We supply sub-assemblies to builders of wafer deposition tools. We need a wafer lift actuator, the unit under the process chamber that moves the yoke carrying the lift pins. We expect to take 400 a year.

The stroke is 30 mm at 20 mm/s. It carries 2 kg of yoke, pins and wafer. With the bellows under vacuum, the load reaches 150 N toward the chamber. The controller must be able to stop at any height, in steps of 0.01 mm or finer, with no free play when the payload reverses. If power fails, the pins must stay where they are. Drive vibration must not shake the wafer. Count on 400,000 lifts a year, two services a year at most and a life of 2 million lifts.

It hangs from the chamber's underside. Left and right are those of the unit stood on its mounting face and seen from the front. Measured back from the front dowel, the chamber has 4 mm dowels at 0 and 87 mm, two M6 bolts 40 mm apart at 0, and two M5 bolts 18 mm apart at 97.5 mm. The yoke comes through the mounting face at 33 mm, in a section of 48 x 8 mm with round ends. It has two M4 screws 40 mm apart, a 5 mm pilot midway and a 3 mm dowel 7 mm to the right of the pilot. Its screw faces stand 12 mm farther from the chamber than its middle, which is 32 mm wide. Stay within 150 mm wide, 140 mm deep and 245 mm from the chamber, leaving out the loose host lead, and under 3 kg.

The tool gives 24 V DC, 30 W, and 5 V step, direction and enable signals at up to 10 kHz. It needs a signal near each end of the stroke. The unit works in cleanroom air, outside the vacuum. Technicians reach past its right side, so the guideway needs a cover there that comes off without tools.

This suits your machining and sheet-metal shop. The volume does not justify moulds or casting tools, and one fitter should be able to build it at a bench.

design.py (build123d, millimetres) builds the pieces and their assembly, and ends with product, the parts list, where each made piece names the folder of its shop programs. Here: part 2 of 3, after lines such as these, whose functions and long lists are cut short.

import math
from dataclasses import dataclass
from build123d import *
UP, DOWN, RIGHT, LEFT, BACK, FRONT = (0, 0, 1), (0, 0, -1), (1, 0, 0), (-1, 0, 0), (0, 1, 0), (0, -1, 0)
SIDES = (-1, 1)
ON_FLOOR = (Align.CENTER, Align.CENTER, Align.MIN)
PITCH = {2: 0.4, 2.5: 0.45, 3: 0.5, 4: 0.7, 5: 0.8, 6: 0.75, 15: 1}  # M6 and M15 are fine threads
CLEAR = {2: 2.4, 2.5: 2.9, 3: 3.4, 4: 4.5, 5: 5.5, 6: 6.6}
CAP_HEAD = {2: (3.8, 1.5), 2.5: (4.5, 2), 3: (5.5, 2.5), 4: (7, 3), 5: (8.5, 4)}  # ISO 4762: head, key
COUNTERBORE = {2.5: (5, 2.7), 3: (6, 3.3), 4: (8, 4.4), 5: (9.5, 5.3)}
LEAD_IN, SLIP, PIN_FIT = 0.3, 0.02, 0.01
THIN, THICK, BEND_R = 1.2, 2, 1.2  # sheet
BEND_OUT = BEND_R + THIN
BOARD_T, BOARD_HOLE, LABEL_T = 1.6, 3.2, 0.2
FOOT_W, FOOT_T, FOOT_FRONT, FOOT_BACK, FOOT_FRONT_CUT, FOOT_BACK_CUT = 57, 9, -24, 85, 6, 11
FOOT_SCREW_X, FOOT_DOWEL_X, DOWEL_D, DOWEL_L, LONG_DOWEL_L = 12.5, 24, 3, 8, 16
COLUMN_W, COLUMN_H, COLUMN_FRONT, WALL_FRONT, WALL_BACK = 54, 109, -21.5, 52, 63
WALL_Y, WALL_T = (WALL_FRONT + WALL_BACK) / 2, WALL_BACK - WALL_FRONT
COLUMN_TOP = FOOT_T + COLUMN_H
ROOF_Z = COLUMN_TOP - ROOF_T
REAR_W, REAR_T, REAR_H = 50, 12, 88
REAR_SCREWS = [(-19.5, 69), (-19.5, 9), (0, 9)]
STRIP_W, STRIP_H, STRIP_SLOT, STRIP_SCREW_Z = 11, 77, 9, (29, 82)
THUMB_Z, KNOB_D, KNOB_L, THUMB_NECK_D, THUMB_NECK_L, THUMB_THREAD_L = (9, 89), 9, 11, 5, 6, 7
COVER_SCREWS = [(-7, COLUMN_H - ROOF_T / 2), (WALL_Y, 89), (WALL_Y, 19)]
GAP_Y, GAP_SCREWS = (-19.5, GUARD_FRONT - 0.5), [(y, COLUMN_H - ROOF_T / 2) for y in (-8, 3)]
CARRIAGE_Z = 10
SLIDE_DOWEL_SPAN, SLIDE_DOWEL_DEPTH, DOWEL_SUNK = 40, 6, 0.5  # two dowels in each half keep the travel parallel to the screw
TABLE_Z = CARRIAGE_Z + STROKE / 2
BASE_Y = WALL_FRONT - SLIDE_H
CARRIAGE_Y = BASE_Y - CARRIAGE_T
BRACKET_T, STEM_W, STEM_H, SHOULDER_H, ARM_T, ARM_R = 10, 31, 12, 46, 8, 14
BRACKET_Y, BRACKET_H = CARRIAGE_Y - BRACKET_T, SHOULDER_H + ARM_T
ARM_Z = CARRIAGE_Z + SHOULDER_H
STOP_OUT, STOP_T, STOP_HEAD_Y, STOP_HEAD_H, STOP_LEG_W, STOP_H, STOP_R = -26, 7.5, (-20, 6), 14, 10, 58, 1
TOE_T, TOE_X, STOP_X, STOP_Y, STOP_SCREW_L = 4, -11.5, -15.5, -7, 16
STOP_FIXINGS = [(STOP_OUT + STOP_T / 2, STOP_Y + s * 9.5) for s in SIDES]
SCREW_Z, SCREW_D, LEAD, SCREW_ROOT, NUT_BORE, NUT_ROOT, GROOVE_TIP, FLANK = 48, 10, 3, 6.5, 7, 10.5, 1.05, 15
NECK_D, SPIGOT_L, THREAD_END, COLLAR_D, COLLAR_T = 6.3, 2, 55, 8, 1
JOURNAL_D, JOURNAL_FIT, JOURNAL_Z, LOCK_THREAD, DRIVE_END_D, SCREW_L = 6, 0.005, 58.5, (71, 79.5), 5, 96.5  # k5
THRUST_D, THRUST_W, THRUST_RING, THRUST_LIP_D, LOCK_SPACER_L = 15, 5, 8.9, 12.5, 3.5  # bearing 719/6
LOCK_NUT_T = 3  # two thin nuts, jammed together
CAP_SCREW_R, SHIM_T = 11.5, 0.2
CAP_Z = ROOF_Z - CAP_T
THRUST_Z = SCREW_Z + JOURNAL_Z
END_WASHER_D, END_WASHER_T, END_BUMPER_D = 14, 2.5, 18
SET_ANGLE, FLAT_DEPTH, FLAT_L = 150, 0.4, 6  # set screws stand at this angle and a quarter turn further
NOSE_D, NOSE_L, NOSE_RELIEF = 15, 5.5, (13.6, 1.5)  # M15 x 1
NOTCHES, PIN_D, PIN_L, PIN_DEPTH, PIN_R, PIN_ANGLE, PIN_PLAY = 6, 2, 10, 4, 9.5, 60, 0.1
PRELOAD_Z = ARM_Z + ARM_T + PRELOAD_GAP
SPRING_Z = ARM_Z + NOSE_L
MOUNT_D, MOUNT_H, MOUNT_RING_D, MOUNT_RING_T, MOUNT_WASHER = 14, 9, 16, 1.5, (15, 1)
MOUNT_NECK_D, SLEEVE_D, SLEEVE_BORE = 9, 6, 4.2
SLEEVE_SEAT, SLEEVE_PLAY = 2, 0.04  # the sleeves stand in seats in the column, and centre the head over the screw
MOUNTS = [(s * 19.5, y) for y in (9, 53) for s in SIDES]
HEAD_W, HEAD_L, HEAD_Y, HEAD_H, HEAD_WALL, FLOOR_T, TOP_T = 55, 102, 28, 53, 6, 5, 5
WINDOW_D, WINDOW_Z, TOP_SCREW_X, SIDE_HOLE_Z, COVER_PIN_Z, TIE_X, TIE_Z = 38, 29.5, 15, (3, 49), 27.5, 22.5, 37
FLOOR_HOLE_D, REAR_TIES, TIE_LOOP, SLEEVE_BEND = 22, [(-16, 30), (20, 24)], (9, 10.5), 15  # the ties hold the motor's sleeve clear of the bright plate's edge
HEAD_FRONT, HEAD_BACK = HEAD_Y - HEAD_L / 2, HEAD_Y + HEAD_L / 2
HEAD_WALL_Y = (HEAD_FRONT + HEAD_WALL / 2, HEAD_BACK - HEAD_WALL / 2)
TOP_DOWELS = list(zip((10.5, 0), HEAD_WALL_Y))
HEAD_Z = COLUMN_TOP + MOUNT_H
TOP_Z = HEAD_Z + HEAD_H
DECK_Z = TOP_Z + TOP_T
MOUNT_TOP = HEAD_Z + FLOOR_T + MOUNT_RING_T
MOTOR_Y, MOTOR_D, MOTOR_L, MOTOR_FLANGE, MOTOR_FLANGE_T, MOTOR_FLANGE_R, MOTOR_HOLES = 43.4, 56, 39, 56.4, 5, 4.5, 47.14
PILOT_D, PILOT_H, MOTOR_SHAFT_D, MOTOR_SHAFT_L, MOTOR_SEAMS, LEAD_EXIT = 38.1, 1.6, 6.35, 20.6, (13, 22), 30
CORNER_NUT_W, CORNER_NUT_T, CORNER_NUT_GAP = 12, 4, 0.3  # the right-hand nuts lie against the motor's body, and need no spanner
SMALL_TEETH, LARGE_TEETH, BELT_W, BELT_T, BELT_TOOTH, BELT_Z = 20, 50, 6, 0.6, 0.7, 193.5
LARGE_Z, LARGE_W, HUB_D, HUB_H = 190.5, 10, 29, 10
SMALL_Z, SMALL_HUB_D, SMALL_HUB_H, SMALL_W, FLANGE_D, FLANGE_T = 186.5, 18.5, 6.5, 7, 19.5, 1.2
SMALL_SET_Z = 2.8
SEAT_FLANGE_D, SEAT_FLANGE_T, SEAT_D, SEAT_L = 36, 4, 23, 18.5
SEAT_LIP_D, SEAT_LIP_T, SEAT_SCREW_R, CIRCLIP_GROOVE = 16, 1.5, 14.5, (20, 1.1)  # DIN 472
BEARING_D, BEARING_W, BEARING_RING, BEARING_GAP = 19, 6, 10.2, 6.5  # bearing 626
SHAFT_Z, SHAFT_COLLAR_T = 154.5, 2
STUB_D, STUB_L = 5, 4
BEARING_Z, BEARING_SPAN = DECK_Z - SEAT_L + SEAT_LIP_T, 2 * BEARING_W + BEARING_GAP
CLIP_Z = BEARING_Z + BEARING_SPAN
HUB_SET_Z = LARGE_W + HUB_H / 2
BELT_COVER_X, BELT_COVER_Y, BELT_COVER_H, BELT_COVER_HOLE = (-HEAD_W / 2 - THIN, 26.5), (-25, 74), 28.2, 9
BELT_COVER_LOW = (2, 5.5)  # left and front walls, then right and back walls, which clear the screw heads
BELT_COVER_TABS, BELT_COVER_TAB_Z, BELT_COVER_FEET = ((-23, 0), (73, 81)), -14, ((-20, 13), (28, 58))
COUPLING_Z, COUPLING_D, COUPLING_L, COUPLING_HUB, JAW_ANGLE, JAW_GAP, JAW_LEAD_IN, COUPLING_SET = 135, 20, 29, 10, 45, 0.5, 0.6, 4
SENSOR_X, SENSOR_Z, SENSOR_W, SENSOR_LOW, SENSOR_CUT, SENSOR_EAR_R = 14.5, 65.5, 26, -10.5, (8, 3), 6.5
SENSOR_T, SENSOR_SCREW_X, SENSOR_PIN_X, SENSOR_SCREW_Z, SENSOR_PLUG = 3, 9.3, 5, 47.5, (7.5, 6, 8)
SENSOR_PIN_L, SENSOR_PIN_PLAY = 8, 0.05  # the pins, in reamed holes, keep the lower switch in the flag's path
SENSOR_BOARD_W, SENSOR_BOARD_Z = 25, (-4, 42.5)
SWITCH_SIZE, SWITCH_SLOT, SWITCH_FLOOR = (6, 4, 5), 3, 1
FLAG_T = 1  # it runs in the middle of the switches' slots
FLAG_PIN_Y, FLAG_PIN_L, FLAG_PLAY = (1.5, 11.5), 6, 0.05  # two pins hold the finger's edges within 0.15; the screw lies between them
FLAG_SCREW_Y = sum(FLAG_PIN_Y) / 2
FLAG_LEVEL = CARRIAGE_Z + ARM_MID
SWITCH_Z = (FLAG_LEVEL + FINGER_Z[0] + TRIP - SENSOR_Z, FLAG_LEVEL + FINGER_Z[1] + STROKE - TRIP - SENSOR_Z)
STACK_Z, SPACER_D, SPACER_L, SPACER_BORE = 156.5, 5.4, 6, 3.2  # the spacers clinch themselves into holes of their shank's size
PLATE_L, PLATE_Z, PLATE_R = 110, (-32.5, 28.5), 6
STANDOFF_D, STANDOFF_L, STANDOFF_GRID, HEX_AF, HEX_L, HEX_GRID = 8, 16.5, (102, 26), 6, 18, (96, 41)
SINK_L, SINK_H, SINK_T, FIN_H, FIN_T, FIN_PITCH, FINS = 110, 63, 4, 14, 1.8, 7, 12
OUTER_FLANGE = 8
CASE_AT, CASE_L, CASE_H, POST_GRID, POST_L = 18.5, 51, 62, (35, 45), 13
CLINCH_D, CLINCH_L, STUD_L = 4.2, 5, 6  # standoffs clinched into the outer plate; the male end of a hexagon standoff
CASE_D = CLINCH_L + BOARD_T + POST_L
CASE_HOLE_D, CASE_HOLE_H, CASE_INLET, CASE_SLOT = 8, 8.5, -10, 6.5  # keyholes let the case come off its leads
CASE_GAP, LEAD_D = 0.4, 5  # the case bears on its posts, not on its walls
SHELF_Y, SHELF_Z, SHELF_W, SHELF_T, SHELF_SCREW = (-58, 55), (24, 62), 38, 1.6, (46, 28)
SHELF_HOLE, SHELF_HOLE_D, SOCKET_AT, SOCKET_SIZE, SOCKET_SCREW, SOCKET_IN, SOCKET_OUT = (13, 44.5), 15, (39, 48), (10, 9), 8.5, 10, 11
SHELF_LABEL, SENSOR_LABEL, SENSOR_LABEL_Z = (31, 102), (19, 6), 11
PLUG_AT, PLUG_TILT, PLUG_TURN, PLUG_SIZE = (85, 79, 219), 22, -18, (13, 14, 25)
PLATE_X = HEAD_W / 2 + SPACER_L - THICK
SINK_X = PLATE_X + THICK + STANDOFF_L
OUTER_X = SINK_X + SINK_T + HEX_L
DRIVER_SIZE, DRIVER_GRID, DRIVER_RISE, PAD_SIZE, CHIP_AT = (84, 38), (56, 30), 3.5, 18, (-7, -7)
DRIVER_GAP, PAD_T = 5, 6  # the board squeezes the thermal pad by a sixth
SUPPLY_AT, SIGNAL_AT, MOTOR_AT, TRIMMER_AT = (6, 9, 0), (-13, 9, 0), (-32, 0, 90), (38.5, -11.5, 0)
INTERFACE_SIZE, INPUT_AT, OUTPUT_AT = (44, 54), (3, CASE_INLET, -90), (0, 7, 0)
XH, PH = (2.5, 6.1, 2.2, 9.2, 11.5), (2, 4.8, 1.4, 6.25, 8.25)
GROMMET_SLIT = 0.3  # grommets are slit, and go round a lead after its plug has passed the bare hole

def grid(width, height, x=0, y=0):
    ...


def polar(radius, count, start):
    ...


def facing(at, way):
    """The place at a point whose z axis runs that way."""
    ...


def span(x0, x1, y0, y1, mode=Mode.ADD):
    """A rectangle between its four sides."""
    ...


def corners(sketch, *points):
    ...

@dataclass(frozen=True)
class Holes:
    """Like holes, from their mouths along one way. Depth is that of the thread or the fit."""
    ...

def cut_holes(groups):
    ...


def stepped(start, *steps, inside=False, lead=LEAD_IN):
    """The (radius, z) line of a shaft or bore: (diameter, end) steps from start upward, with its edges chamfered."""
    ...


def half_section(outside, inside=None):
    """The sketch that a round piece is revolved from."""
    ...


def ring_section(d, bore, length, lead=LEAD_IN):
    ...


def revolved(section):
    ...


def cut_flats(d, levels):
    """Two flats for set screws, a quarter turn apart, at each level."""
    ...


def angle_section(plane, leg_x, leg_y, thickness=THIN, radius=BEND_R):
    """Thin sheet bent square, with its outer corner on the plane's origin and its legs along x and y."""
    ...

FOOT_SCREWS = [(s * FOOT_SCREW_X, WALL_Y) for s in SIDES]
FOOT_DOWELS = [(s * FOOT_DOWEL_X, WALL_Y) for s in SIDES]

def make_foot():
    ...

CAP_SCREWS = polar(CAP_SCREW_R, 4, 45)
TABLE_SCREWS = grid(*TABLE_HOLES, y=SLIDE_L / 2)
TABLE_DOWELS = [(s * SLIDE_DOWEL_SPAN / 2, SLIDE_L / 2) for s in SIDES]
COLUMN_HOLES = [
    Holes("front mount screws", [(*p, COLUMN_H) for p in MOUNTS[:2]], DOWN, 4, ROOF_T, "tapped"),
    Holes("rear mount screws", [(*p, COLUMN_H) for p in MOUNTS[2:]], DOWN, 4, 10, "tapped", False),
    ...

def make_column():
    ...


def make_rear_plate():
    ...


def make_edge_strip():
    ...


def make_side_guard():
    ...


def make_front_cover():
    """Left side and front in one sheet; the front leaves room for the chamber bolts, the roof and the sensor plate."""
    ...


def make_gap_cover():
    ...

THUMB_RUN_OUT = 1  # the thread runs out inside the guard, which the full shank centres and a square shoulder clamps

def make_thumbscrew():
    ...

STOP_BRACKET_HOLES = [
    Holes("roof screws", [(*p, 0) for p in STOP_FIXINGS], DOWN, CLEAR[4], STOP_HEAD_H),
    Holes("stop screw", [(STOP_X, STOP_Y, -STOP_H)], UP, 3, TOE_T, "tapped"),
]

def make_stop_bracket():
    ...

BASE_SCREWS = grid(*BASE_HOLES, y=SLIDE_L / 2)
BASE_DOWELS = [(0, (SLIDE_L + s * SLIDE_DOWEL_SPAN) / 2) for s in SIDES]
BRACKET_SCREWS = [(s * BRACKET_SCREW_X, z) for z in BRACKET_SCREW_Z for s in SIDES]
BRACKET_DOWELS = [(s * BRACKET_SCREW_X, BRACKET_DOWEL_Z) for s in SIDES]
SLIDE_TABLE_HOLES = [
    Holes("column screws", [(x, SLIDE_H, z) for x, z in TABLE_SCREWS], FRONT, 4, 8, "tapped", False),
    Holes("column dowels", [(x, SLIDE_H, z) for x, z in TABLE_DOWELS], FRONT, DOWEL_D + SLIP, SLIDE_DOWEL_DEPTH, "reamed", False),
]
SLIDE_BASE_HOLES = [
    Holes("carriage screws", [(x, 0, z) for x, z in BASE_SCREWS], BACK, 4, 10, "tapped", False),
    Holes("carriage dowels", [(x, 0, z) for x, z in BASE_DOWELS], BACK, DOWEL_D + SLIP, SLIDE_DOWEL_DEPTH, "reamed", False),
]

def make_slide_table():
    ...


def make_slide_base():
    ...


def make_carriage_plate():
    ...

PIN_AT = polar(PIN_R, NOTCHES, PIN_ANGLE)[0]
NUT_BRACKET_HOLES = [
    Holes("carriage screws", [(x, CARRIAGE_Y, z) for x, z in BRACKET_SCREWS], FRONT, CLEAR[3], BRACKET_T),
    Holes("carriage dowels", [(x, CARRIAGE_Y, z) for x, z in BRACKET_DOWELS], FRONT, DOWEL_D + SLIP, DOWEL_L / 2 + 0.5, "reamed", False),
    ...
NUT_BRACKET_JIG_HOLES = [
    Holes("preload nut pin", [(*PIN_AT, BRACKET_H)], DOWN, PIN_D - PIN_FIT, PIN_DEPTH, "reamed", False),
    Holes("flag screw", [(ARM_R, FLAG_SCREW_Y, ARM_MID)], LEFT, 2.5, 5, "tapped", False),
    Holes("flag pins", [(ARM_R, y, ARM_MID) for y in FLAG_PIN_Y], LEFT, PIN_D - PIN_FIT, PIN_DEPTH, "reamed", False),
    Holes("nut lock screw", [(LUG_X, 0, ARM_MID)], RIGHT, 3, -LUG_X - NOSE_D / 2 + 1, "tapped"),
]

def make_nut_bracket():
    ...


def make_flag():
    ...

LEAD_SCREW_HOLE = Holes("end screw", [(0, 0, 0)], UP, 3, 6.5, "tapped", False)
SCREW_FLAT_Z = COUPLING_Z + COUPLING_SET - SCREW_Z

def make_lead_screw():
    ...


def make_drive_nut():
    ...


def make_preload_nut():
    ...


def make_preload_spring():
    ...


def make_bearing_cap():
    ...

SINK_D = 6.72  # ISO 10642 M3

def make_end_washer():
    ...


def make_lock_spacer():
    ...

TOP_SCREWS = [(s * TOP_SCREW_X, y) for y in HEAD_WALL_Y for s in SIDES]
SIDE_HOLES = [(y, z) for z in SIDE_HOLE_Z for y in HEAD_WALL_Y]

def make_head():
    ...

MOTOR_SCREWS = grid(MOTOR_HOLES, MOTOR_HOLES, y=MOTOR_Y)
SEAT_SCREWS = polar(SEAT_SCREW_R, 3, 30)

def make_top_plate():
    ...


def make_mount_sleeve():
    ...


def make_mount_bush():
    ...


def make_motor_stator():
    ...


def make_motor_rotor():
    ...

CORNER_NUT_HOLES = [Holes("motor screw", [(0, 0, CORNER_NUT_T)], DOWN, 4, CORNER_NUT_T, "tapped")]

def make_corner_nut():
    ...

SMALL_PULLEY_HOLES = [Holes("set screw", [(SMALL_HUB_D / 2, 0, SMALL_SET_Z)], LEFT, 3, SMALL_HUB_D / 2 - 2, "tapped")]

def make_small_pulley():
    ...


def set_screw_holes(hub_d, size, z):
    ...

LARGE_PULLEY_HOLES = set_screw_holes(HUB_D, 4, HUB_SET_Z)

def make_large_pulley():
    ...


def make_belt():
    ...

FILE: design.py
BELT_COVER_HOLES = [Holes("head screws", [(BELT_COVER_X[0], y, SIDE_HOLE_Z[1] - HEAD_H - TOP_T) for y in HEAD_WALL_Y], RIGHT, CLEAR[3], THIN)]


def make_belt_cover():
    """A tray that is open toward the top plate; the pulley shaft's end stands in its hole."""
    (left, right), (front, back), (low, high) = BELT_COVER_X, BELT_COVER_Y, BELT_COVER_LOW
    width, depth = right - left - 2 * CASE_CORNER, back - front - 2 * CASE_CORNER
    with BuildPart() as cover:
        with BuildSketch(Plane.XY.offset(BELT_COVER_H - THIN)):
            span(left + CASE_CORNER, right - CASE_CORNER, front + CASE_CORNER, back - CASE_CORNER)
            Circle(BELT_COVER_HOLE / 2, mode=Mode.SUBTRACT)
        extrude(amount=THIN)
        for x, y, inward, along, length, edge in ((left, front + CASE_CORNER, RIGHT, BACK, depth, low), (right, back - CASE_CORNER, LEFT, FRONT, depth, high),
                                                  (right - CASE_CORNER, front, BACK, LEFT, width, low), (left + CASE_CORNER, back, FRONT, RIGHT, width, high)):
            wall = Plane((x, y, BELT_COVER_H), x_dir=inward, z_dir=along)
            extrude(angle_section(wall, 2 * BEND_OUT, BELT_COVER_H - edge), length)
        with BuildSketch(Plane.YZ.offset(left)):
            span(BELT_COVER_TABS[0][0], BELT_COVER_TABS[1][1], low, low + 10)
            for tab in BELT_COVER_TABS:
                span(*tab, BELT_COVER_TAB_Z, low + 10)
        extrude(amount=THIN)
        with BuildSketch(Plane.YZ.offset(right)):
            for foot in BELT_COVER_FEET:
                span(*foot, 0, high + 1)
        extrude(amount=-THIN)
        cut_holes(BELT_COVER_HOLES)
    return cover.part


BEARING_SEAT = (stepped(-SEAT_L, (SEAT_D - 2 * SLIP, 0), (SEAT_FLANGE_D, SEAT_FLANGE_T)),
                stepped(-SEAT_L, (SEAT_LIP_D, SEAT_LIP_T - SEAT_L), (BEARING_D, SEAT_FLANGE_T), inside=True))
BEARING_SEAT_HOLES = [Holes("top plate screws", [(*p, SEAT_FLANGE_T) for p in SEAT_SCREWS], DOWN, CLEAR[2.5], SEAT_FLANGE_T, counterbore=COUNTERBORE[2.5])]


def make_bearing_seat():
    with BuildPart() as seat:
        revolve(half_section(*BEARING_SEAT), Axis.Z)
        with Locations((0, 0, CLIP_Z - DECK_Z)):
            Cylinder(CIRCLIP_GROOVE[0] / 2, CIRCLIP_GROOVE[1], align=ON_FLOOR, mode=Mode.SUBTRACT)
        cut_holes(BEARING_SEAT_HOLES)
    return seat.part


SHAFT_SHOULDER, SHAFT_JOURNAL, SHAFT_END = BEARING_Z - SHAFT_Z, CLIP_Z - SHAFT_Z, LARGE_Z + LARGE_W + HUB_H - SHAFT_Z
PULLEY_SHAFT = stepped(0, (JOURNAL_D - SLIP, SHAFT_SHOULDER - SHAFT_COLLAR_T), (COLLAR_D, SHAFT_SHOULDER), (JOURNAL_D + JOURNAL_FIT, SHAFT_JOURNAL),
                       (JOURNAL_D - SLIP, SHAFT_END), (STUB_D, SHAFT_END + STUB_L))
SHAFT_FLAT_Z = (COUPLING_Z + COUPLING_L - COUPLING_SET - SHAFT_Z, LARGE_Z + HUB_SET_Z - SHAFT_Z)
INNER_SPACER = ring_section(COLLAR_D, JOURNAL_D + 0.1, BEARING_GAP, 0)
OUTER_SPACER = ring_section(BEARING_D - 0.1, SEAT_LIP_D, BEARING_GAP, 0)


def make_pulley_shaft():
    with BuildPart() as shaft:
        revolve(half_section(PULLEY_SHAFT), Axis.Z)
        cut_flats(JOURNAL_D, SHAFT_FLAT_Z)
    return shaft.part


def make_inner_spacer():
    return revolved(INNER_SPACER)


def make_outer_spacer():
    return revolved(OUTER_SPACER)


COUPLING_HOLES = set_screw_holes(COUPLING_D, 3, COUPLING_SET)


def make_coupling_hub(bore):
    with BuildPart() as hub:
        revolve(half_section(stepped(0, (COUPLING_D, COUPLING_HUB), lead=0), stepped(0, (bore, COUPLING_HUB), inside=True)), Axis.Z)
        for angle in (90, 270):
            with BuildSketch(Plane.XZ.rotated((0, 0, angle - JAW_ANGLE / 2))):
                span(COUPLING_D / 4, COUPLING_D / 2, COUPLING_HUB, COUPLING_L - COUPLING_HUB - JAW_GAP)
            revolve(axis=Axis.Z, revolution_arc=JAW_ANGLE)
        chamfer(hub.edges().group_by(Axis.Z)[-1].filter_by(GeomType.LINE), JAW_LEAD_IN)
        cut_holes(COUPLING_HOLES)
    return hub.part


def make_coupling_spider():
    height = COUPLING_L - 2 * COUPLING_HUB
    with BuildPart() as spider:
        Cylinder(COUPLING_D / 4 - 0.2, height, align=ON_FLOOR)
        for angle in (45, 135, 225, 315):
            with BuildSketch(Plane.XZ.rotated((0, 0, angle - (90 - JAW_ANGLE) / 2))):
                span(COUPLING_D / 8, COUPLING_D / 2 - 0.2, 0, height)
            revolve(axis=Axis.Z, revolution_arc=90 - JAW_ANGLE)
    return spider.part


# ---------------------------------------------------------------- sensors
SENSOR_BOARD_SCREWS = [(s * SENSOR_SCREW_X, 0) for s in SIDES]
SENSOR_SCREWS = [(s * SENSOR_SCREW_X, SENSOR_SCREW_Z) for s in SIDES]
SENSOR_PINS = [(s * SENSOR_PIN_X, SENSOR_SCREW_Z) for s in SIDES]
SENSOR_PLATE_HOLES = [
    Holes("board screws", [(*p, 0) for p in SENSOR_BOARD_SCREWS], UP, 2, SENSOR_T, "tapped"),
    Holes("pins", [(*p, 0) for p in SENSOR_PINS], UP, PIN_D + SENSOR_PIN_PLAY, SENSOR_T, "reamed"),
]


def sensor_plate_blank():
    with BuildSketch() as blank:
        span(-SENSOR_W / 2, SENSOR_W / 2, SENSOR_LOW, COLUMN_TOP - SENSOR_Z)
        for side, cut in zip(SIDES, SENSOR_CUT):
            chamfer(corners(blank, (side * SENSOR_W / 2, SENSOR_LOW)), cut)
        with Locations((SENSOR_SCREW_X, 0), (SENSOR_SCREW_X, COLUMN_TOP - SENSOR_Z - SENSOR_EAR_R + 1.5)):
            Circle(SENSOR_EAR_R)
        Rectangle(SENSOR_PLUG[0] + 1, SENSOR_PLUG[1] + 9, mode=Mode.SUBTRACT)
        span(-SENSOR_W / 2, SENSOR_W / 2, SENSOR_PLUG[1] / 2 + 0.5, SENSOR_LABEL_Z)
        with Locations(*SENSOR_SCREWS):
            Circle(CLEAR[3] / 2, mode=Mode.SUBTRACT)
    return blank.sketch


def make_sensor_plate():
    with BuildPart() as plate:
        extrude(sensor_plate_blank(), SENSOR_T)
        cut_holes(SENSOR_PLATE_HOLES)
    return plate.part


def make_sensor_board():
    with BuildPart() as board:
        with BuildSketch():
            span(-SENSOR_BOARD_W / 2, SENSOR_BOARD_W / 2, *SENSOR_BOARD_Z)
            with Locations(*SENSOR_BOARD_SCREWS):
                Circle(2.2 / 2, mode=Mode.SUBTRACT)
        extrude(amount=BOARD_T)
    return board.part


def make_optical_switch():
    with BuildPart() as switch:
        Box(*SWITCH_SIZE, align=ON_FLOOR)
        with Locations((0, 0, SWITCH_FLOOR)):
            Box(SWITCH_SLOT, *SWITCH_SIZE[1:], align=ON_FLOOR, mode=Mode.SUBTRACT)
    return switch.part


def make_sensor_header():
    width, height, depth = SENSOR_PLUG
    with BuildPart() as header:
        Box(width, height, depth, align=ON_FLOOR)
        with Locations((0, 0, 3)):
            Box(width - 1.6, height - 1.6, depth, align=ON_FLOOR, mode=Mode.SUBTRACT)
            with GridLocations(2, 2, 2, 2):
                Box(0.5, 0.5, 4, align=ON_FLOOR)
        with Locations((0, -height / 2 - 1.75, 0)):
            Box(5.5, 3.5, depth - 1, align=ON_FLOOR)  # latch
    return header.part


def label(size):
    with BuildPart() as film:
        with BuildSketch():
            RectangleRounded(*size, 1)
        extrude(amount=LABEL_T)
    return film.part


def make_sensor_label():
    return label(SENSOR_LABEL)


def make_shelf_label():
    return label(SHELF_LABEL)


# ---------------------------------------------------------------- electronics stack
PLATE_SCREWS = [(y - HEAD_Y, HEAD_Z + z - STACK_Z) for y, z in SIDE_HOLES]
STANDOFFS, HEXES, POSTS = grid(*STANDOFF_GRID), grid(*HEX_GRID), grid(*POST_GRID, x=CASE_AT)
DRIVER_SCREWS = grid(*DRIVER_GRID, y=DRIVER_RISE)
SHELF_SCREWS = [(s * SHELF_SCREW[0], SHELF_SCREW[1]) for s in (-1, 0, 1)]
SOCKET_SCREWS = [(SOCKET_AT[0] + s * SOCKET_SCREW, SOCKET_AT[1]) for s in SIDES]
ROUND_STANDOFF = stepped(0, (STANDOFF_D, STANDOFF_L))
ROUND_STANDOFF_HOLE = Holes("screws", [(0, 0, STANDOFF_L)], DOWN, 3, STANDOFF_L, "tapped")


def make_electronics_plate():
    with BuildPart() as plate:
        with BuildSketch() as blank:
            span(-PLATE_L / 2, PLATE_L / 2, *PLATE_Z)
            fillet(blank.vertices(), PLATE_R)
            with Locations(*PLATE_SCREWS):
                Circle(SPACER_D / 2, mode=Mode.SUBTRACT)
            with Locations(*STANDOFFS):
                Circle(CLEAR[3] / 2, mode=Mode.SUBTRACT)
        extrude(amount=THICK)
    return plate.part


def make_spacer():
    return revolved(ring_section(SPACER_D, SPACER_BORE, SPACER_L, 0))


def make_round_standoff():
    with BuildPart() as standoff:
        revolve(half_section(ROUND_STANDOFF), Axis.Z)
        cut_holes([ROUND_STANDOFF_HOLE])
    return standoff.part


HEAT_SINK_HOLES = [
    Holes("standoff screws", [(*p, 0) for p in STANDOFFS + HEXES], UP, CLEAR[3], SINK_T),
    Holes("board standoffs and shelf screws", [(*p, 0) for p in DRIVER_SCREWS + SHELF_SCREWS], UP, 3, SINK_T, "tapped"),
]


def make_heat_sink():
    with BuildPart() as sink:
        with BuildSketch(Plane.XZ) as section:
            span(-SINK_L / 2, SINK_L / 2, 0, SINK_T)
            with GridLocations(FIN_PITCH, 0, FINS, 1):
                span(-FIN_T / 2, FIN_T / 2, 0, SINK_T + FIN_H)
            fillet([v for v in section.vertices() if abs(v.X) < SINK_L / 2 - 1], 0.6)
        extrude(amount=SINK_H / 2, both=True)
        cut_holes(HEAT_SINK_HOLES)
    return sink.part


def shelf_openings():
    with BuildSketch() as openings:
        with Locations(*SHELF_SCREWS):
            Circle(CLEAR[3] / 2)
        with Locations(*SOCKET_SCREWS):
            Circle(CLEAR[2.5] / 2)
        with Locations(SHELF_HOLE):
            Circle(SHELF_HOLE_D / 2)
        with Locations(SOCKET_AT):
            Rectangle(SOCKET_SIZE[0] + 0.4, SOCKET_SIZE[1] + 0.4)
    return openings.sketch


def make_shelf():
    with BuildPart() as shelf:
        corner = Plane((SHELF_Y[0], SHELF_Z[1], SHELF_T), x_dir=FRONT, z_dir=RIGHT)
        extrude(angle_section(corner, SHELF_Z[1] - SHELF_Z[0], SHELF_W, SHELF_T, SHELF_T), SHELF_Y[1] - SHELF_Y[0])
        extrude(shelf_openings(), SHELF_T, mode=Mode.SUBTRACT)
    return shelf.part


def make_outer_plate():
    with BuildPart() as plate:
        corner = Plane((-SINK_L / 2, -SINK_H / 2, THIN), x_dir=RIGHT, z_dir=BACK)
        extrude(angle_section(corner, SINK_L, OUTER_FLANGE), SINK_H)
        with Locations(*HEXES):
            Hole(CLEAR[3] / 2, THIN)
        with Locations(*POSTS):
            Hole(CLINCH_D / 2, THIN)
    return plate.part


CASE_CORNER = BEND_OUT + 0.6  # each wall ends so far from the corner, which relieves the bends


def make_module_case():
    """A tray that is open toward z = 0."""
    with BuildPart() as case:
        with BuildSketch(Plane.XY.offset(CASE_D - THIN)):
            Rectangle(CASE_L - 2 * CASE_CORNER, CASE_H - 2 * CASE_CORNER)
            with Locations(*grid(*POST_GRID)):
                Circle(CLEAR[3] / 2, mode=Mode.SUBTRACT)
        extrude(amount=THIN)
        for angle, (out, length) in zip((0, 90, 180, 270), 2 * [(CASE_H, CASE_L), (CASE_L, CASE_H)]):
            wall = Plane(Rot(Z=angle) * Plane((0, out / 2, CASE_D), x_dir=FRONT, z_dir=RIGHT).location)
            extrude(angle_section(wall, 2 * BEND_OUT, CASE_D - CASE_GAP), length / 2 - CASE_CORNER, both=True)
        with Locations(facing((0, CASE_H / 2, CASE_HOLE_H), BACK), facing((CASE_L / 2, CASE_INLET, CASE_HOLE_H), RIGHT)):
            Hole(CASE_HOLE_D / 2, THIN)
        with Locations((0, CASE_H / 2), (CASE_L / 2, CASE_INLET)):
            Box(CASE_SLOT, CASE_SLOT, CASE_HOLE_H, align=ON_FLOOR, mode=Mode.SUBTRACT)
    return case.part


def bare_board(size, holes):
    with BuildPart() as board:
        with BuildSketch():
            Rectangle(*size)
            with Locations(*grid(*holes)):
                Circle(BOARD_HOLE / 2, mode=Mode.SUBTRACT)
        extrude(amount=BOARD_T)
    return board.part


def make_driver_board():
    return bare_board(DRIVER_SIZE, DRIVER_GRID)


def make_interface_board():
    return bare_board(INTERFACE_SIZE, POST_GRID)


# ---------------------------------------------------------------- other bought parts
def make_thermal_pad():
    with BuildPart() as pad:
        Box(PAD_SIZE, PAD_SIZE, PAD_T, align=ON_FLOOR)
    return pad.part


def make_trimmer():
    with BuildPart() as trimmer:
        Box(4.8, 9.5, 9.5, align=ON_FLOOR)
        with Locations(facing((2.4, 0, 4.75), RIGHT)):
            Hole(3.2, 1.5)
    return trimmer.part


def make_header(series, ways):
    pitch, height, floor, mouth, _ = series
    width = (ways + 1) * pitch
    with BuildPart() as header:
        with BuildSketch():
            span(-width / 2, width / 2, -1, mouth)
        extrude(amount=height)
        with BuildSketch(Plane.XZ.offset(-mouth)):
            span(0.8 - width / 2, width / 2 - 0.8, 0.8, height - 0.8)
            span(-1.1, 1.1, 0.8, height)  # keyway
        extrude(amount=mouth - floor, mode=Mode.SUBTRACT)
    return header.part


def make_housing(series, ways):
    pitch, height, floor, _, back = series
    width = (ways + 1) * pitch
    with BuildPart() as housing:
        with BuildSketch(Plane.XZ.offset(-back)):
            span(0.8 - width / 2, width / 2 - 0.8, 0.8, height - 0.8)
            span(-1, 1, 0.8, height)  # key
        extrude(amount=back - floor)
        with BuildSketch(Plane.XZ.offset(-back)):
            span(0.1 - width / 2, width / 2 - 0.1, 0.8, height - 0.8)  # grip
        extrude(amount=0.8)
    return housing.part


SOCKET_HOLES = [Holes("panel screws", [(s * SOCKET_SCREW, 0, 0) for s in SIDES], UP, 2.5, 6.5, "tapped")]


def make_supply_socket():
    with BuildPart() as socket:
        with BuildSketch(Plane.XY.offset(-SOCKET_IN)):
            Rectangle(*SOCKET_SIZE)
        extrude(amount=SOCKET_IN + SOCKET_OUT)
        with BuildSketch():
            SlotCenterToCenter(2 * SOCKET_SCREW, 7)
        extrude(amount=SOCKET_HOLES[0].depth)
        with Locations((0, 0, SOCKET_OUT)), GridLocations(4.2, 0, 2, 1):
            Box(3.6, 5, 14, mode=Mode.SUBTRACT)
        with Locations((0, SOCKET_SIZE[1] / 2, SOCKET_OUT / 2)):
            Box(4, 2.4, SOCKET_OUT)  # latch rib
        cut_holes(SOCKET_HOLES)
    return socket.part


def make_main_plug():
    width, height, length = PLUG_SIZE
    with BuildPart() as plug:
        Box(width, height - 2, length - 2, align=ON_FLOOR)
        Box(width + 1, height + 1, 2, align=ON_FLOOR)
        with PolarLocations(0, 2):
            with Locations((0, height / 2 - 1, length - 4)):
                Box(width, 1.5, 8)  # guide
            with Locations((0, height / 2 + 1.5, length / 2 - 1)):
                Box(5, 1.2, 18)  # latch
            with Locations((0, height / 2, length / 2 - 2)):
                Box(5, 3, 2.5)
            with Locations(*[(width / 2 - 1, s * 2.8, 2) for s in SIDES]):
                Cylinder(2, length / 2 - 2, align=ON_FLOOR)  # ribs over the contacts
        with Locations((0, 0, length - 2)):
            Box(width - 2, height - 4.5, 6, mode=Mode.SUBTRACT)  # mouth
        with Locations((0, 0, length - 2)), GridLocations(4.2, 4.2, 2, 2):
            Hole(1.6, 9)
    return plug.part


def make_grommet(hole, sheet, bore=None, sleeve=1.2, slit=GROMMET_SLIT):
    with BuildPart() as grommet:
        revolve(half_section(stepped(-sleeve, (hole + 2.4, 0), (hole, sheet), (hole + 2.4, sheet + 1.2)),
                             stepped(-sleeve, (bore or hole - 2.6, sheet + 1.2), inside=True)), Axis.Z)
        if slit:
            with Locations((0, -hole / 2)):
                Box(slit, hole, hole, mode=Mode.SUBTRACT)
    return grommet.part


TIE_BASE_T = 1.5


def make_tie_mount():
    with BuildPart() as mount:
        with BuildSketch():
            RectangleRounded(9, 13, 1)
        extrude(amount=4)
        with Locations((0, 0, TIE_BASE_T)):
            Box(9, 7, 4, align=ON_FLOOR, mode=Mode.SUBTRACT)
            Box(4, 13, 1.3, align=ON_FLOOR, mode=Mode.SUBTRACT)
        Hole(CLEAR[3] / 2)
    return mount.part


def make_cable_tie():
    with BuildPart() as tie:
        with BuildSketch():
            SlotCenterPoint((0, TIE_LOOP[0] / 2), (0, 0), 7)
            Circle(CLEAR[3] / 2, mode=Mode.SUBTRACT)
        extrude(amount=TIE_BASE_T)
        with BuildSketch(Plane.YZ):
            span(TIE_LOOP[0] - 2.5, TIE_LOOP[0] + 2.5, 0, TIE_LOOP[1])  # head
            span(TIE_LOOP[0], TIE_LOOP[0] + 14, 3, 4)  # tail
            with Locations(TIE_LOOP):
                Circle(3.6)
                Circle(2.6, mode=Mode.SUBTRACT)
        extrude(amount=1.8, both=True)
    return tie.part


def hexagon(af, bore, length):
    with BuildPart() as piece:
        with BuildSketch():
            RegularPolygon(af / 2, 6, major_radius=False)
            Circle(bore / 2, mode=Mode.SUBTRACT)
        extrude(amount=length)
    return piece.part


def make_male_standoff(length, depth):
    """M3: the stud points to -z, and the other end is tapped so deep."""
    with BuildPart() as standoff:
        with BuildSketch():
            RegularPolygon(HEX_AF / 2, 6, major_radius=False)
        extrude(amount=length)
        revolve(half_section(stepped(-STUD_L, (3, 1))), Axis.Z)
        with Locations((0, 0, length)):
            Hole(1.5, depth)
    return standoff.part


def socket_screw(line, key, depth):
    with BuildPart() as screw:
        revolve(half_section(line), Axis.Z)
        with BuildSketch(Plane.XY.offset(line[-1][1])):
            RegularPolygon(key / 2, 6, major_radius=False)
        extrude(amount=-depth, mode=Mode.SUBTRACT)
    return screw.part


def make_cap_screw(d, length):
    return socket_screw(stepped(-length, (d, 0), (CAP_HEAD[d][0], d), lead=d / 12), CAP_HEAD[d][1], 0.55 * d)


def make_set_screw(d, length):
    return socket_screw(stepped(-length, (d, 0)), d / 2, d / 2)


def make_button_screw():
    return socket_screw([(2, -10), (2, 0), (3.8, 0), (3.8, 0.3), (3.45, 0.9), (2.6, 1.7), (1.6, 2.2)], 2.5, 1.5)


def make_countersunk_screw():
    return socket_screw([(1.5, -8), (1.5, 1.5 - SINK_D / 2), (SINK_D / 2, 0)], 2, 1.3)


def make_clip(d, bore, thickness, mouth):
    with BuildPart() as clip:
        with BuildSketch():
            Circle(d / 2)
            Circle(bore / 2, mode=Mode.SUBTRACT)
            span(0, d, -mouth / 2, mouth / 2, Mode.SUBTRACT)
        extrude(amount=thickness)
    return clip.part


def make_dowel(d, length):
    return revolved((stepped(0, (d, length), lead=d / 10),))


# ---------------------------------------------------------------- places
def stack(x, at=(0, 0)):
    """On the electronics stack, looking to the right."""
    return Plane.YZ.location * Pos(HEAD_Y + at[0], STACK_Z + at[1], x)


def on_axis(z):
    """On the screw's axis, turned with it."""
    return Pos(Z=z) * Rot(Z=SET_ANGLE)


def on_flats(z, shaft_d, length):
    """Two set screws whose tips bear on a shaft's flats."""
    return [on_axis(z) * Rot(Z=turn) * facing((shaft_d / 2 - FLAT_DEPTH + length, 0, 0), RIGHT) for turn in (0, 90)]


def on_board(board, at):
    return board * Pos(at[0], at[1], BOARD_T) * Rot(Z=at[2])


FLIP = Rot(Y=180)
SENSOR = Plane.XZ.location * Pos(SENSOR_X, SENSOR_Z, -COLUMN_FRONT)
DRIVER = stack(SINK_X - DRIVER_GAP, (0, DRIVER_RISE)) * FLIP
CASE = stack(OUTER_X + THIN, (CASE_AT, 0))
INTERFACE = CASE * Pos(Z=CLINCH_L - THIN)
SUPPLY_PORT = on_board(DRIVER, SUPPLY_AT)
MOTOR_PORT, INPUT_PORT = XH_PORTS = [on_board(DRIVER, MOTOR_AT), on_board(INTERFACE, INPUT_AT)]
SIGNAL_PORT, OUTPUT_PORT = PH_PORTS = [on_board(DRIVER, SIGNAL_AT), on_board(INTERFACE, OUTPUT_AT)]
CASE_OUTLET = CASE * facing((0, CASE_H / 2 - THIN, CASE_HOLE_H), BACK)
CASE_ENTRY = CASE * facing((CASE_L / 2 - THIN, CASE_INLET, CASE_HOLE_H), RIGHT)
PLUG = Pos(PLUG_AT) * Rot(Z=PLUG_TURN) * Rot(Y=PLUG_TILT) * Plane.YZ.location * FLIP

if __name__ == "__main__":
    m2x4, m5x20 = make_cap_screw(2, 4), make_cap_screw(5, 20)
    m25x5, m25x6, m25x8 = (make_cap_screw(2.5, length) for length in (5, 6, 8))
    m3x5, m3x6, m3x8, m3x10, m3x12, m3x16 = (make_cap_screw(3, length) for length in (5, 6, 8, 10, 12, 16))
    m4x12, m4x16, m4x20, m4x25 = (make_cap_screw(4, length) for length in (12, 16, 20, 25))
    set_m3x6, set_m4x10, button, thumbscrew = make_set_screw(3, 6), make_set_screw(4, 10), make_button_screw(), make_thumbscrew()
    dowel, long_dowel = make_dowel(DOWEL_D, DOWEL_L), make_dowel(DOWEL_D, LONG_DOWEL_L)
    sensor_pin, flag_pin = make_dowel(PIN_D, SENSOR_PIN_L), make_dowel(PIN_D, FLAG_PIN_L)
    washer_m4, nut_m4, corner_nut = revolved(ring_section(9, 4.3, 0.8, 0)), hexagon(7, 4, 3.2), make_corner_nut()
    thrust_inner, thrust_outer = revolved(ring_section(THRUST_RING, JOURNAL_D, THRUST_W, 0.2)), revolved(ring_section(THRUST_D, THRUST_RING + 0.1, THRUST_W, 0.2))
    bearing_inner, bearing_outer = revolved(ring_section(BEARING_RING, JOURNAL_D, BEARING_W)), revolved(ring_section(BEARING_D, BEARING_RING + 0.1, BEARING_W))
    bush, sleeve, lock_spacer, lock_nut = make_mount_bush(), make_mount_sleeve(), make_lock_spacer(), hexagon(10, JOURNAL_D, LOCK_NUT_T)
    mount_ring, mount_washer = revolved(ring_section(MOUNT_RING_D, SLEEVE_D, MOUNT_RING_T)), revolved(ring_section(MOUNT_WASHER[0], 4.3, MOUNT_WASHER[1], 0))
    spacer, standoff, hex_standoff, clinch = make_spacer(), make_round_standoff(), hexagon(HEX_AF, 3, HEX_L), revolved(ring_section(CLINCH_D, 3, CLINCH_L, 0))
    driver_standoff, post = make_male_standoff(DRIVER_GAP, DRIVER_GAP - 1), make_male_standoff(POST_L, STUD_L)
    switch, header, housing, cable_tie = make_optical_switch(), make_header(XH, 4), make_housing(XH, 4), make_cable_tie()
    signal_header, signal_housing = make_header(PH, 4), make_housing(PH, 4)
    thrust_levels, bearing_levels = (THRUST_Z, THRUST_Z + THRUST_W), (BEARING_Z, CLIP_Z - BEARING_W)

    assembly = Compound(children=[
        Location() * make_foot(),  # Foot-1
        Pos(Z=FOOT_T) * make_column(),  # Column-1
        *[facing((*p, COUNTERBORE[5][1]), DOWN) * m5x20 for p in FOOT_SCREWS],  # Foot screw
        *[Pos(*p, FOOT_T - DOWEL_L / 2) * dowel for p in FOOT_DOWELS],  # Foot dowel
        Pos(0, WALL_BACK, FOOT_T) * make_rear_plate(),  # Rear plate-1
        *[facing((x, WALL_BACK + REAR_T, FOOT_T + z), BACK) * m4x20 for x, z in REAR_SCREWS],  # Rear screw
        Plane.YZ.location * Pos(WALL_BACK + REAR_T / 2, FOOT_T, -REAR_W / 2 - THICK) * make_edge_strip(),  # Edge strip-1
        *[facing((-REAR_W / 2 - THICK, WALL_BACK + REAR_T / 2, FOOT_T + z), LEFT) * button for z in STRIP_SCREW_Z],  # Strip screw
        Plane.YZ.location * Pos(0, FOOT_T, COLUMN_W / 2) * make_side_guard(),  # Side guard-1
        *[facing((COLUMN_W / 2 + THIN, WALL_Y, FOOT_T + z), RIGHT) * thumbscrew for z in THUMB_Z],  # Thumbscrew
        Pos(Z=FOOT_T) * make_front_cover(),  # Front cover-1
        *[facing((-COLUMN_W / 2 - THIN, y, FOOT_T + z), LEFT) * m3x6 for y, z in COVER_SCREWS],  # Front cover screw
        Plane.YZ.location * Pos(0, FOOT_T, COLUMN_W / 2) * make_gap_cover(),  # Gap cover-1
        *[facing((COLUMN_W / 2 + THICK, y, FOOT_T + z), RIGHT) * m3x8 for y, z in GAP_SCREWS],  # Gap cover screw
        Pos(Z=ROOF_Z) * make_stop_bracket(),  # Stop bracket-1
        *[facing((*p, ROOF_Z - STOP_HEAD_H), DOWN) * m4x20 for p in STOP_FIXINGS],  # Stop bracket screw
        facing((STOP_X, STOP_Y, ARM_Z - STOP_SCREW_L), DOWN) * m3x16,  # Stop screw-1
        facing((STOP_X, STOP_Y, ROOF_Z - STOP_H), DOWN) * hexagon(5.5, 3, 2.4),  # Stop nut-1

        Pos(0, BASE_Y, TABLE_Z) * make_slide_table(),  # Slide table-1
        *[facing((x, WALL_BACK - COUNTERBORE[4][1], TABLE_Z + z), BACK) * m4x12 for x, z in TABLE_SCREWS],  # Table screw
        *[facing((x, WALL_BACK - DOWEL_SUNK, TABLE_Z + z), FRONT) * long_dowel for x, z in TABLE_DOWELS],  # Table dowel
        Pos(0, BASE_Y, CARRIAGE_Z) * make_slide_base(),  # Slide base-1
        Pos(0, CARRIAGE_Y, CARRIAGE_Z) * make_carriage_plate(),  # Carriage plate-1
        *[facing((x, CARRIAGE_Y + COUNTERBORE[4][1], CARRIAGE_Z + z), FRONT) * m4x16 for x, z in BASE_SCREWS],  # Carriage screw
        *[facing((x, CARRIAGE_Y + DOWEL_SUNK, CARRIAGE_Z + z), BACK) * long_dowel for x, z in BASE_DOWELS],  # Base dowel
        *[facing((x, CARRIAGE_Y - DOWEL_L / 2, CARRIAGE_Z + z), BACK) * dowel for x, z in BRACKET_DOWELS],  # Carriage dowel
        Pos(Z=CARRIAGE_Z) * make_nut_bracket(),  # Nut bracket-1
        *[facing((x, BRACKET_Y, CARRIAGE_Z + z), FRONT) * m3x16 for x, z in BRACKET_SCREWS],  # Bracket screw
        Plane.YZ.location * Pos(0, FLAG_LEVEL, ARM_R) * make_flag(),  # Flag-1
        facing((ARM_R + FLAG_T, FLAG_SCREW_Y, FLAG_LEVEL), RIGHT) * m25x5,  # Flag screw-1
        *[facing((ARM_R - PIN_DEPTH, y, FLAG_LEVEL), RIGHT) * flag_pin for y in FLAG_PIN_Y],  # Flag pin
        Pos(Z=ARM_Z) * make_drive_nut(),  # Drive nut-1
        facing((-NOSE_D / 2 - 6, 0, FLAG_LEVEL), LEFT) * set_m3x6,  # Nut lock screw-1
        Pos(Z=SPRING_Z) * make_preload_spring(),  # Preload spring-1
        Pos(Z=PRELOAD_Z) * make_preload_nut(),  # Preload nut-1
        Pos(*PIN_AT, ARM_Z + ARM_T - PIN_DEPTH) * make_dowel(PIN_D, PIN_L),  # Preload pin-1

        on_axis(SCREW_Z) * make_lead_screw(),  # Lead screw-1
        Pos(Z=SCREW_Z) * revolved(ring_section(END_BUMPER_D, NECK_D, SPIGOT_L)),  # End bumper-1
        Pos(Z=SCREW_Z - END_WASHER_T) * make_end_washer(),  # End washer-1
        facing((0, 0, SCREW_Z - END_WASHER_T), DOWN) * make_countersunk_screw(),  # End screw-1
        *[Pos(Z=z) * thrust_inner for z in thrust_levels],  # Screw bearing inner
        *[Pos(Z=z) * thrust_outer for z in thrust_levels],  # Screw bearing outer
        Pos(Z=CAP_Z) * make_bearing_cap(),  # Bearing cap-1
        Pos(Z=THRUST_Z - SHIM_T) * revolved(ring_section(THRUST_D - 0.1, THRUST_LIP_D, SHIM_T, 0)),  # Bearing shim-1
        *[Pos(*p, COLUMN_TOP - COUNTERBORE[3][1]) * m3x10 for p in CAP_SCREWS],  # Cap screw
        Pos(Z=THRUST_Z + 2 * THRUST_W) * lock_spacer,  # Lock spacer-1
        *[Pos(Z=THRUST_Z + 2 * THRUST_W + LOCK_SPACER_L + z) * lock_nut for z in (0, LOCK_NUT_T)],  # Lock nut
        on_axis(COUPLING_Z) * make_coupling_hub(DRIVE_END_D),  # Lower coupling hub-1
        on_axis(COUPLING_Z + COUPLING_HUB) * make_coupling_spider(),  # Coupling spider-1
        on_axis(COUPLING_Z + COUPLING_L) * Rot(Z=-90) * FLIP * make_coupling_hub(JOURNAL_D),  # Upper coupling hub-1
        *[place * set_m3x6 for place in on_flats(SCREW_Z + SCREW_FLAT_Z, DRIVE_END_D, 6) + on_flats(SHAFT_Z + SHAFT_FLAT_Z[0], JOURNAL_D, 6)],  # Coupling set screw

        *[Pos(*p, COLUMN_TOP) * bush for p in MOUNTS],  # Mount bush
        *[Pos(*p, COLUMN_TOP - SLEEVE_SEAT) * sleeve for p in MOUNTS],  # Mount sleeve
        Pos(Z=HEAD_Z) * make_head(),  # Head-1
        *[Pos(*p, HEAD_Z + FLOOR_T) * mount_ring for p in MOUNTS],  # Mount ring
        *[Pos(*p, MOUNT_TOP) * mount_washer for p in MOUNTS],  # Mount washer
        *[Pos(*p, MOUNT_TOP + MOUNT_WASHER[1]) * m4x25 for p in MOUNTS],  # Mount screw
        Pos(Z=TOP_Z) * make_top_plate(),  # Top plate-1
        *[Pos(*p, DECK_Z) * m3x12 for p in TOP_SCREWS],  # Top screw
        *[Pos(*p, TOP_Z - DOWEL_L / 2) * dowel for p in TOP_DOWELS],  # Top dowel
        Pos(Z=DECK_Z) * make_bearing_seat(),  # Bearing seat-1
        *[Pos(*p, DECK_Z + SEAT_FLANGE_T - COUNTERBORE[2.5][1]) * m25x6 for p in SEAT_SCREWS],  # Seat screw
        on_axis(SHAFT_Z) * make_pulley_shaft(),  # Pulley shaft-1
        *[Pos(Z=z) * bearing_inner for z in bearing_levels],  # Pulley bearing inner
        *[Pos(Z=z) * bearing_outer for z in bearing_levels],  # Pulley bearing outer
        Pos(Z=BEARING_Z + BEARING_W) * make_inner_spacer(),  # Inner spacer-1
        Pos(Z=BEARING_Z + BEARING_W) * make_outer_spacer(),  # Outer spacer-1
        Pos(Z=CLIP_Z) * lock_spacer,  # Lock spacer-2
        Pos(Z=CLIP_Z) * make_clip(CIRCLIP_GROOVE[0], SEAT_LIP_D, 1, 5),  # Circlip-1
        on_axis(LARGE_Z) * make_large_pulley(),  # Large pulley-1
        *[place * set_m4x10 for place in on_flats(LARGE_Z + HUB_SET_Z, JOURNAL_D, 10)],  # Hub set screw
        Pos(0, MOTOR_Y, TOP_Z) * make_motor_stator(),  # Motor stator-1
        Pos(0, MOTOR_Y, TOP_Z) * make_motor_rotor(),  # Motor rotor-1
        *[Pos(*p, DECK_Z) * washer_m4 for p in MOTOR_SCREWS],  # Motor washer
        *[Pos(*p, DECK_Z + 0.8) * m4x16 for p in MOTOR_SCREWS],  # Motor screw
        *[facing((*p, TOP_Z - MOTOR_FLANGE_T), DOWN) * nut_m4 for p in MOTOR_SCREWS[::2]],  # Motor nut
        *[Pos(*p, TOP_Z - MOTOR_FLANGE_T - CORNER_NUT_T) * Rot(Z=turn) * corner_nut for p, turn in zip(MOTOR_SCREWS[1::2], (-90, 0))],  # Corner nut
        Pos(0, MOTOR_Y, SMALL_Z) * make_small_pulley(),  # Small pulley-1
        facing((MOTOR_SHAFT_D / 2 - FLAT_DEPTH + 6, MOTOR_Y, SMALL_Z + SMALL_SET_Z), RIGHT) * set_m3x6,  # Pulley set screw-1
        Pos(Z=BELT_Z) * make_belt(),  # Belt-1
        Pos(Z=DECK_Z) * make_belt_cover(),  # Belt cover-1
        *[facing((BELT_COVER_X[0], y, HEAD_Z + SIDE_HOLE_Z[1]), LEFT) * m3x6 for y in HEAD_WALL_Y],  # Belt cover screw
        Plane.XZ.location * Pos(TIE_X, HEAD_Z + TIE_Z, -HEAD_FRONT) * make_tie_mount(),  # Tie mount-1
        facing((TIE_X, HEAD_FRONT - TIE_BASE_T, HEAD_Z + TIE_Z), FRONT) * m3x6,  # Tie mount screw-1
        *[Plane.XZ.location * Pos(x, HEAD_Z + z, -HEAD_BACK) * FLIP * cable_tie for x, z in REAR_TIES],  # Cable tie
        *[facing((x, HEAD_BACK + TIE_BASE_T, HEAD_Z + z), BACK) * m3x6 for x, z in REAR_TIES],  # Cable tie screw

        SENSOR * make_sensor_plate(),  # Sensor plate-1
        *[SENSOR * Pos(*p, SENSOR_T) * m3x8 for p in SENSOR_SCREWS],  # Sensor plate screw
        *[SENSOR * Pos(*p, SENSOR_T - SENSOR_PIN_L) * sensor_pin for p in SENSOR_PINS],  # Sensor plate pin
        SENSOR * Pos(0, SENSOR_LABEL_Z, SENSOR_T) * make_sensor_label(),  # Sensor label-1
        SENSOR * FLIP * make_sensor_board(),  # Sensor board-1
        *[SENSOR * FLIP * Pos(*p, BOARD_T) * m2x4 for p in SENSOR_BOARD_SCREWS],  # Sensor board screw
        *[SENSOR * FLIP * Pos(0, z, BOARD_T) * switch for z in SWITCH_Z],  # Optical switch
        SENSOR * make_sensor_header(),  # Sensor header-1

        *[stack(HEAD_W / 2, p) * spacer for p in PLATE_SCREWS],  # Spacer
        stack(PLATE_X) * make_electronics_plate(),  # Electronics plate-1
        *[stack(PLATE_X + THICK, p) * m3x12 for p in PLATE_SCREWS],  # Plate screw
        *[stack(PLATE_X + THICK, p) * standoff for p in STANDOFFS],  # Round standoff
        *[stack(PLATE_X, p) * FLIP * m3x8 for p in STANDOFFS],  # Stack screw
        stack(SINK_X) * make_heat_sink(),  # Heat sink-1
        *[stack(SINK_X + SINK_T, p) * m3x8 for p in STANDOFFS],  # Stack screw
        *[stack(SINK_X + SINK_T, p) * hex_standoff for p in HEXES],  # Hex standoff
        *[stack(SINK_X, p) * FLIP * m3x8 for p in HEXES],  # Stack screw
        stack(OUTER_X) * make_outer_plate(),  # Outer plate-1
        *[stack(OUTER_X + THIN, p) * m3x8 for p in HEXES],  # Stack screw
        *[stack(SINK_X, p) * FLIP * driver_standoff for p in DRIVER_SCREWS],  # Driver standoff
        DRIVER * Pos(*CHIP_AT, -DRIVER_GAP) * make_thermal_pad(),  # Thermal pad-1
        DRIVER * make_driver_board(),  # Driver board-1
        *[stack(SINK_X - DRIVER_GAP - BOARD_T, p) * FLIP * m3x5 for p in DRIVER_SCREWS],  # Driver screw
        on_board(DRIVER, TRIMMER_AT) * make_trimmer(),  # Current trimmer-1
        SUPPLY_PORT * make_header(XH, 2),  # Supply header-1
        SUPPLY_PORT * make_housing(XH, 2),  # Supply plug-1
        *[port * header for port in XH_PORTS],  # Board header
        *[port * housing for port in XH_PORTS],  # Board plug
        *[port * signal_header for port in PH_PORTS],  # Signal header
        *[port * signal_housing for port in PH_PORTS],  # Signal plug
        *[stack(OUTER_X, p) * clinch for p in POSTS],  # Module standoff
        INTERFACE * make_interface_board(),  # Interface board-1
        *[stack(OUTER_X + CLINCH_L + BOARD_T, p) * post for p in POSTS],  # Module post
        CASE * make_module_case(),  # Module case-1
        *[stack(OUTER_X + THIN + CASE_D, p) * m3x6 for p in POSTS],  # Case screw
        CASE_OUTLET * make_grommet(CASE_HOLE_D, THIN),  # Case grommet-1
        CASE_ENTRY * make_grommet(CASE_HOLE_D, THIN, LEAD_D, 2.5, slit=0),  # Strain relief-1
        stack(SINK_X - SHELF_T) * make_shelf(),  # Shelf-1
        *[stack(SINK_X - SHELF_T, p) * FLIP * m3x5 for p in SHELF_SCREWS],  # Shelf screw
        Pos(SINK_X - SHELF_W / 2, HEAD_Y + sum(SHELF_Y) / 2, STACK_Z + SHELF_Z[1]) * make_shelf_label(),  # Shelf label-1
        stack(SINK_X - SHELF_T, SHELF_HOLE) * make_grommet(SHELF_HOLE_D, SHELF_T),  # Shelf grommet-1
        stack(SINK_X, SOCKET_AT) * make_supply_socket(),  # Supply socket-1
        *[stack(SINK_X - SHELF_T, p) * FLIP * m25x8 for p in SOCKET_SCREWS],  # Socket screw
        PLUG * make_main_plug(),  # Main plug-1
    ])

    def copies(name, last, first=1):
        return [f"{name}-{k}" for k in range(first, last + 1)]

    def threads(groups):
        return [{"male": False, "d": h.d, "pitch": PITCH[h.d], "from": h.inside(at, h.counterbore[1] if h.counterbore else 0), "to": h.inside(at, h.depth)}
                for h in groups if h.kind == "tapped" for at in h.at]

    def axial_thread(d, start, end, male=True):
        return [{"male": male, "d": d, "pitch": PITCH[d], "from": (0, 0, start), "to": (0, 0, end)}]

    def standoff_threads(length, depth):
        return axial_thread(3, 0, -STUD_L) + axial_thread(3, length, length - depth, False)

    def made(name, material, finish, tapped=()):
        return {name: {"folder": name.lower().replace(" ", "_"), "material": material, "finish": finish, **({"threads": tapped} if tapped else {})}}

    def bought(name, material, finish, grams, **more):
        return {"bought": name, "material": material, "finish": finish, "grams": grams, **more}

    def put(names, way=None, travel=30, **more):
        return {"put": [names] if isinstance(names, str) else names, **({"from": way, "travel": travel} if way else {}), **more}

    def group(name, *steps):
        return {"group": name, "steps": list(steps)}

    def cable(d, colour, *points):
        return {"d": d, "finish": f"{colour} plastic", "through": [["frame", tuple(at), tuple(Vector(way).normalized())] for at, way in points]}

    def quarter(corner, into, out):
        """The points of a square bend in the motor's sleeve."""
        centre = Vector(corner) + (Vector(out) - into) * SLEEVE_BEND
        return [(centre + (Vector(into) * sin - Vector(out) * cos) * SLEEVE_BEND, Vector(into) * cos + Vector(out) * sin) for cos, sin in polar(1, 8, 0)[:3]]

    def spot(place, x=0, y=0, z=0):
        return (place * Pos(x, y, z)).position

    def contact(port, k, ways=4, series=XH):
        """Where wire k leaves a board's plug."""
        pitch, height, *_, back = series
        return spot(port, (k - (ways - 1) / 2) * pitch, back, height / 2)

    ALU, SHEET, STAINLESS = "aluminium 6061-T6", "aluminium 5052-H32", "stainless steel 303"
    BLACK, BRIGHT, STEEL = "black anodised", "aluminium", "stainless steel"
    MOTOR = "hybrid stepper motor NEMA 23, round 56 x 39, 2 phases, 200 steps, 24 V drive 1.2 A 6 W, 4 mH, 0.4 N m"
    SLIDE = "precision ball slide 52 x 60 x 19, 38 travel, with 3 mm dowel holes"
    COUPLING = "jaw coupling 20 x 29, bores 5 and 6, 3 N m"
    THRUST = "angular contact ball bearing 719/6, 6 x 15 x 5"
    MOUNT = "two-piece vibration mount 14 x 15.5 fitted, bore 6"  # 17 long when free, drawn squeezed to its sleeve
    SET_WAYS = [(x, y, 0) for x, y in polar(1, 4, SET_ANGLE)[:2]]
    CORES = grid(1.5, 1.5)  # four wires in a sleeve
    MOTOR_SLEEVE, MAIN_SLEEVE = Vector(-32, 60, 166), Vector(99, 81, 209)
    MAIN_WAY, MOTOR_CONTACT = (-0.15, 0.5, -1), contact(MOTOR_PORT, 1.5)
    TIE_Y = HEAD_BACK + TIE_LOOP[1]
    WIRE_LOOPS = [("#6a4a9c", (72, 38, 208)), ("#6a4a9c", (73, 42, 205.5)), ("black", (72, 45, 202)), ("#9a8f9c", (73, 47, 198))]

    product = {
        "name": "Wafer lift actuator",
        "yearly": 400,
        "part_of": "wafer deposition chamber",
        "pieces": {
            **made("Foot", ALU, BLACK), **made("Column", ALU, BLACK, threads(COLUMN_HOLES)), **made("Rear plate", ALU, BLACK),
            **made("Front cover", SHEET, BLACK), **made("Gap cover", SHEET, BLACK), **made("Belt cover", SHEET, BLACK),
            **made("Edge strip", SHEET, BLACK), **made("Side guard", SHEET, BLACK), **made("Stop bracket", ALU, BLACK, threads(STOP_BRACKET_HOLES)),
            **made("Thumbscrew", STAINLESS, STEEL, axial_thread(3, -THUMB_RUN_OUT, -THUMB_THREAD_L)),
            **made("Carriage plate", ALU, BLACK), **made("Nut bracket", ALU, BLACK, threads(NUT_BRACKET_HOLES + NUT_BRACKET_JIG_HOLES)), **made("Flag", SHEET, BLACK),
            **made("Drive nut", "acetal (POM)", "#8c2028 plastic", axial_thread(NOSE_D, NOSE_RELIEF[1], NOSE_L)),
            **made("Preload nut", "acetal (POM)", "#5a1c26 plastic"), **made("Preload spring", "stainless steel 304", STEEL),
            **made("Lead screw", STAINLESS, STEEL, axial_thread(JOURNAL_D, *LOCK_THREAD) + threads([LEAD_SCREW_HOLE])),
            **made("End washer", STAINLESS, STEEL), **made("Bearing cap", STAINLESS, STEEL), **made("Lock spacer", STAINLESS, STEEL),
            **made("Mount sleeve", STAINLESS, STEEL), **made("Head", ALU, BLACK), **made("Top plate", ALU, BLACK),
            **made("Bearing seat", ALU, BRIGHT), **made("Pulley shaft", STAINLESS, STEEL),
            **made("Inner spacer", STAINLESS, STEEL), **made("Outer spacer", STAINLESS, STEEL),
            **made("Corner nut", "stainless steel 304", STEEL, threads(CORNER_NUT_HOLES)),
            **made("Sensor plate", SHEET, BLACK), **made("Sensor label", "PET", "white plastic"), **made("Sensor board", "FR4", "black plastic"),
            **made("Electronics plate", SHEET, BRIGHT), **made("Round standoff", ALU, BRIGHT),
            **made("Heat sink", "aluminium 6063-T6", BLACK), **made("Outer plate", SHEET, BLACK), **made("Module case", SHEET, BLACK),
            **made("Driver board", "FR4", "green plastic"), **made("Interface board", "FR4", "green plastic"),
            **made("Shelf", SHEET, BLACK), **made("Shelf label", "PET", "white plastic"),

            "Motor stator": bought(MOTOR, "steel", "black paint", 350), "Motor rotor": bought(MOTOR, "steel", STEEL, 100),
            "Slide table": bought(SLIDE, "stainless steel", STEEL, 220, threads=threads(SLIDE_TABLE_HOLES)),
            "Slide base": bought(SLIDE, "stainless steel", STEEL, 210, threads=threads(SLIDE_BASE_HOLES)),
            "Small pulley": bought("flanged timing pulley T2.5, 20 teeth, bore 6.35", "aluminium", BRIGHT, 7, threads=threads(SMALL_PULLEY_HOLES)),
            "Large pulley": bought("timing pulley T2.5, 50 teeth, bore 6", "aluminium", BRIGHT, 46, threads=threads(LARGE_PULLEY_HOLES)),
            "Belt": bought("polyurethane timing belt T2.5 x 177.5, 6 wide", "TPU", "#d8231e plastic", 1.5),
            "Lower coupling hub": bought(COUPLING, "aluminium", BRIGHT, 9, threads=threads(COUPLING_HOLES)),
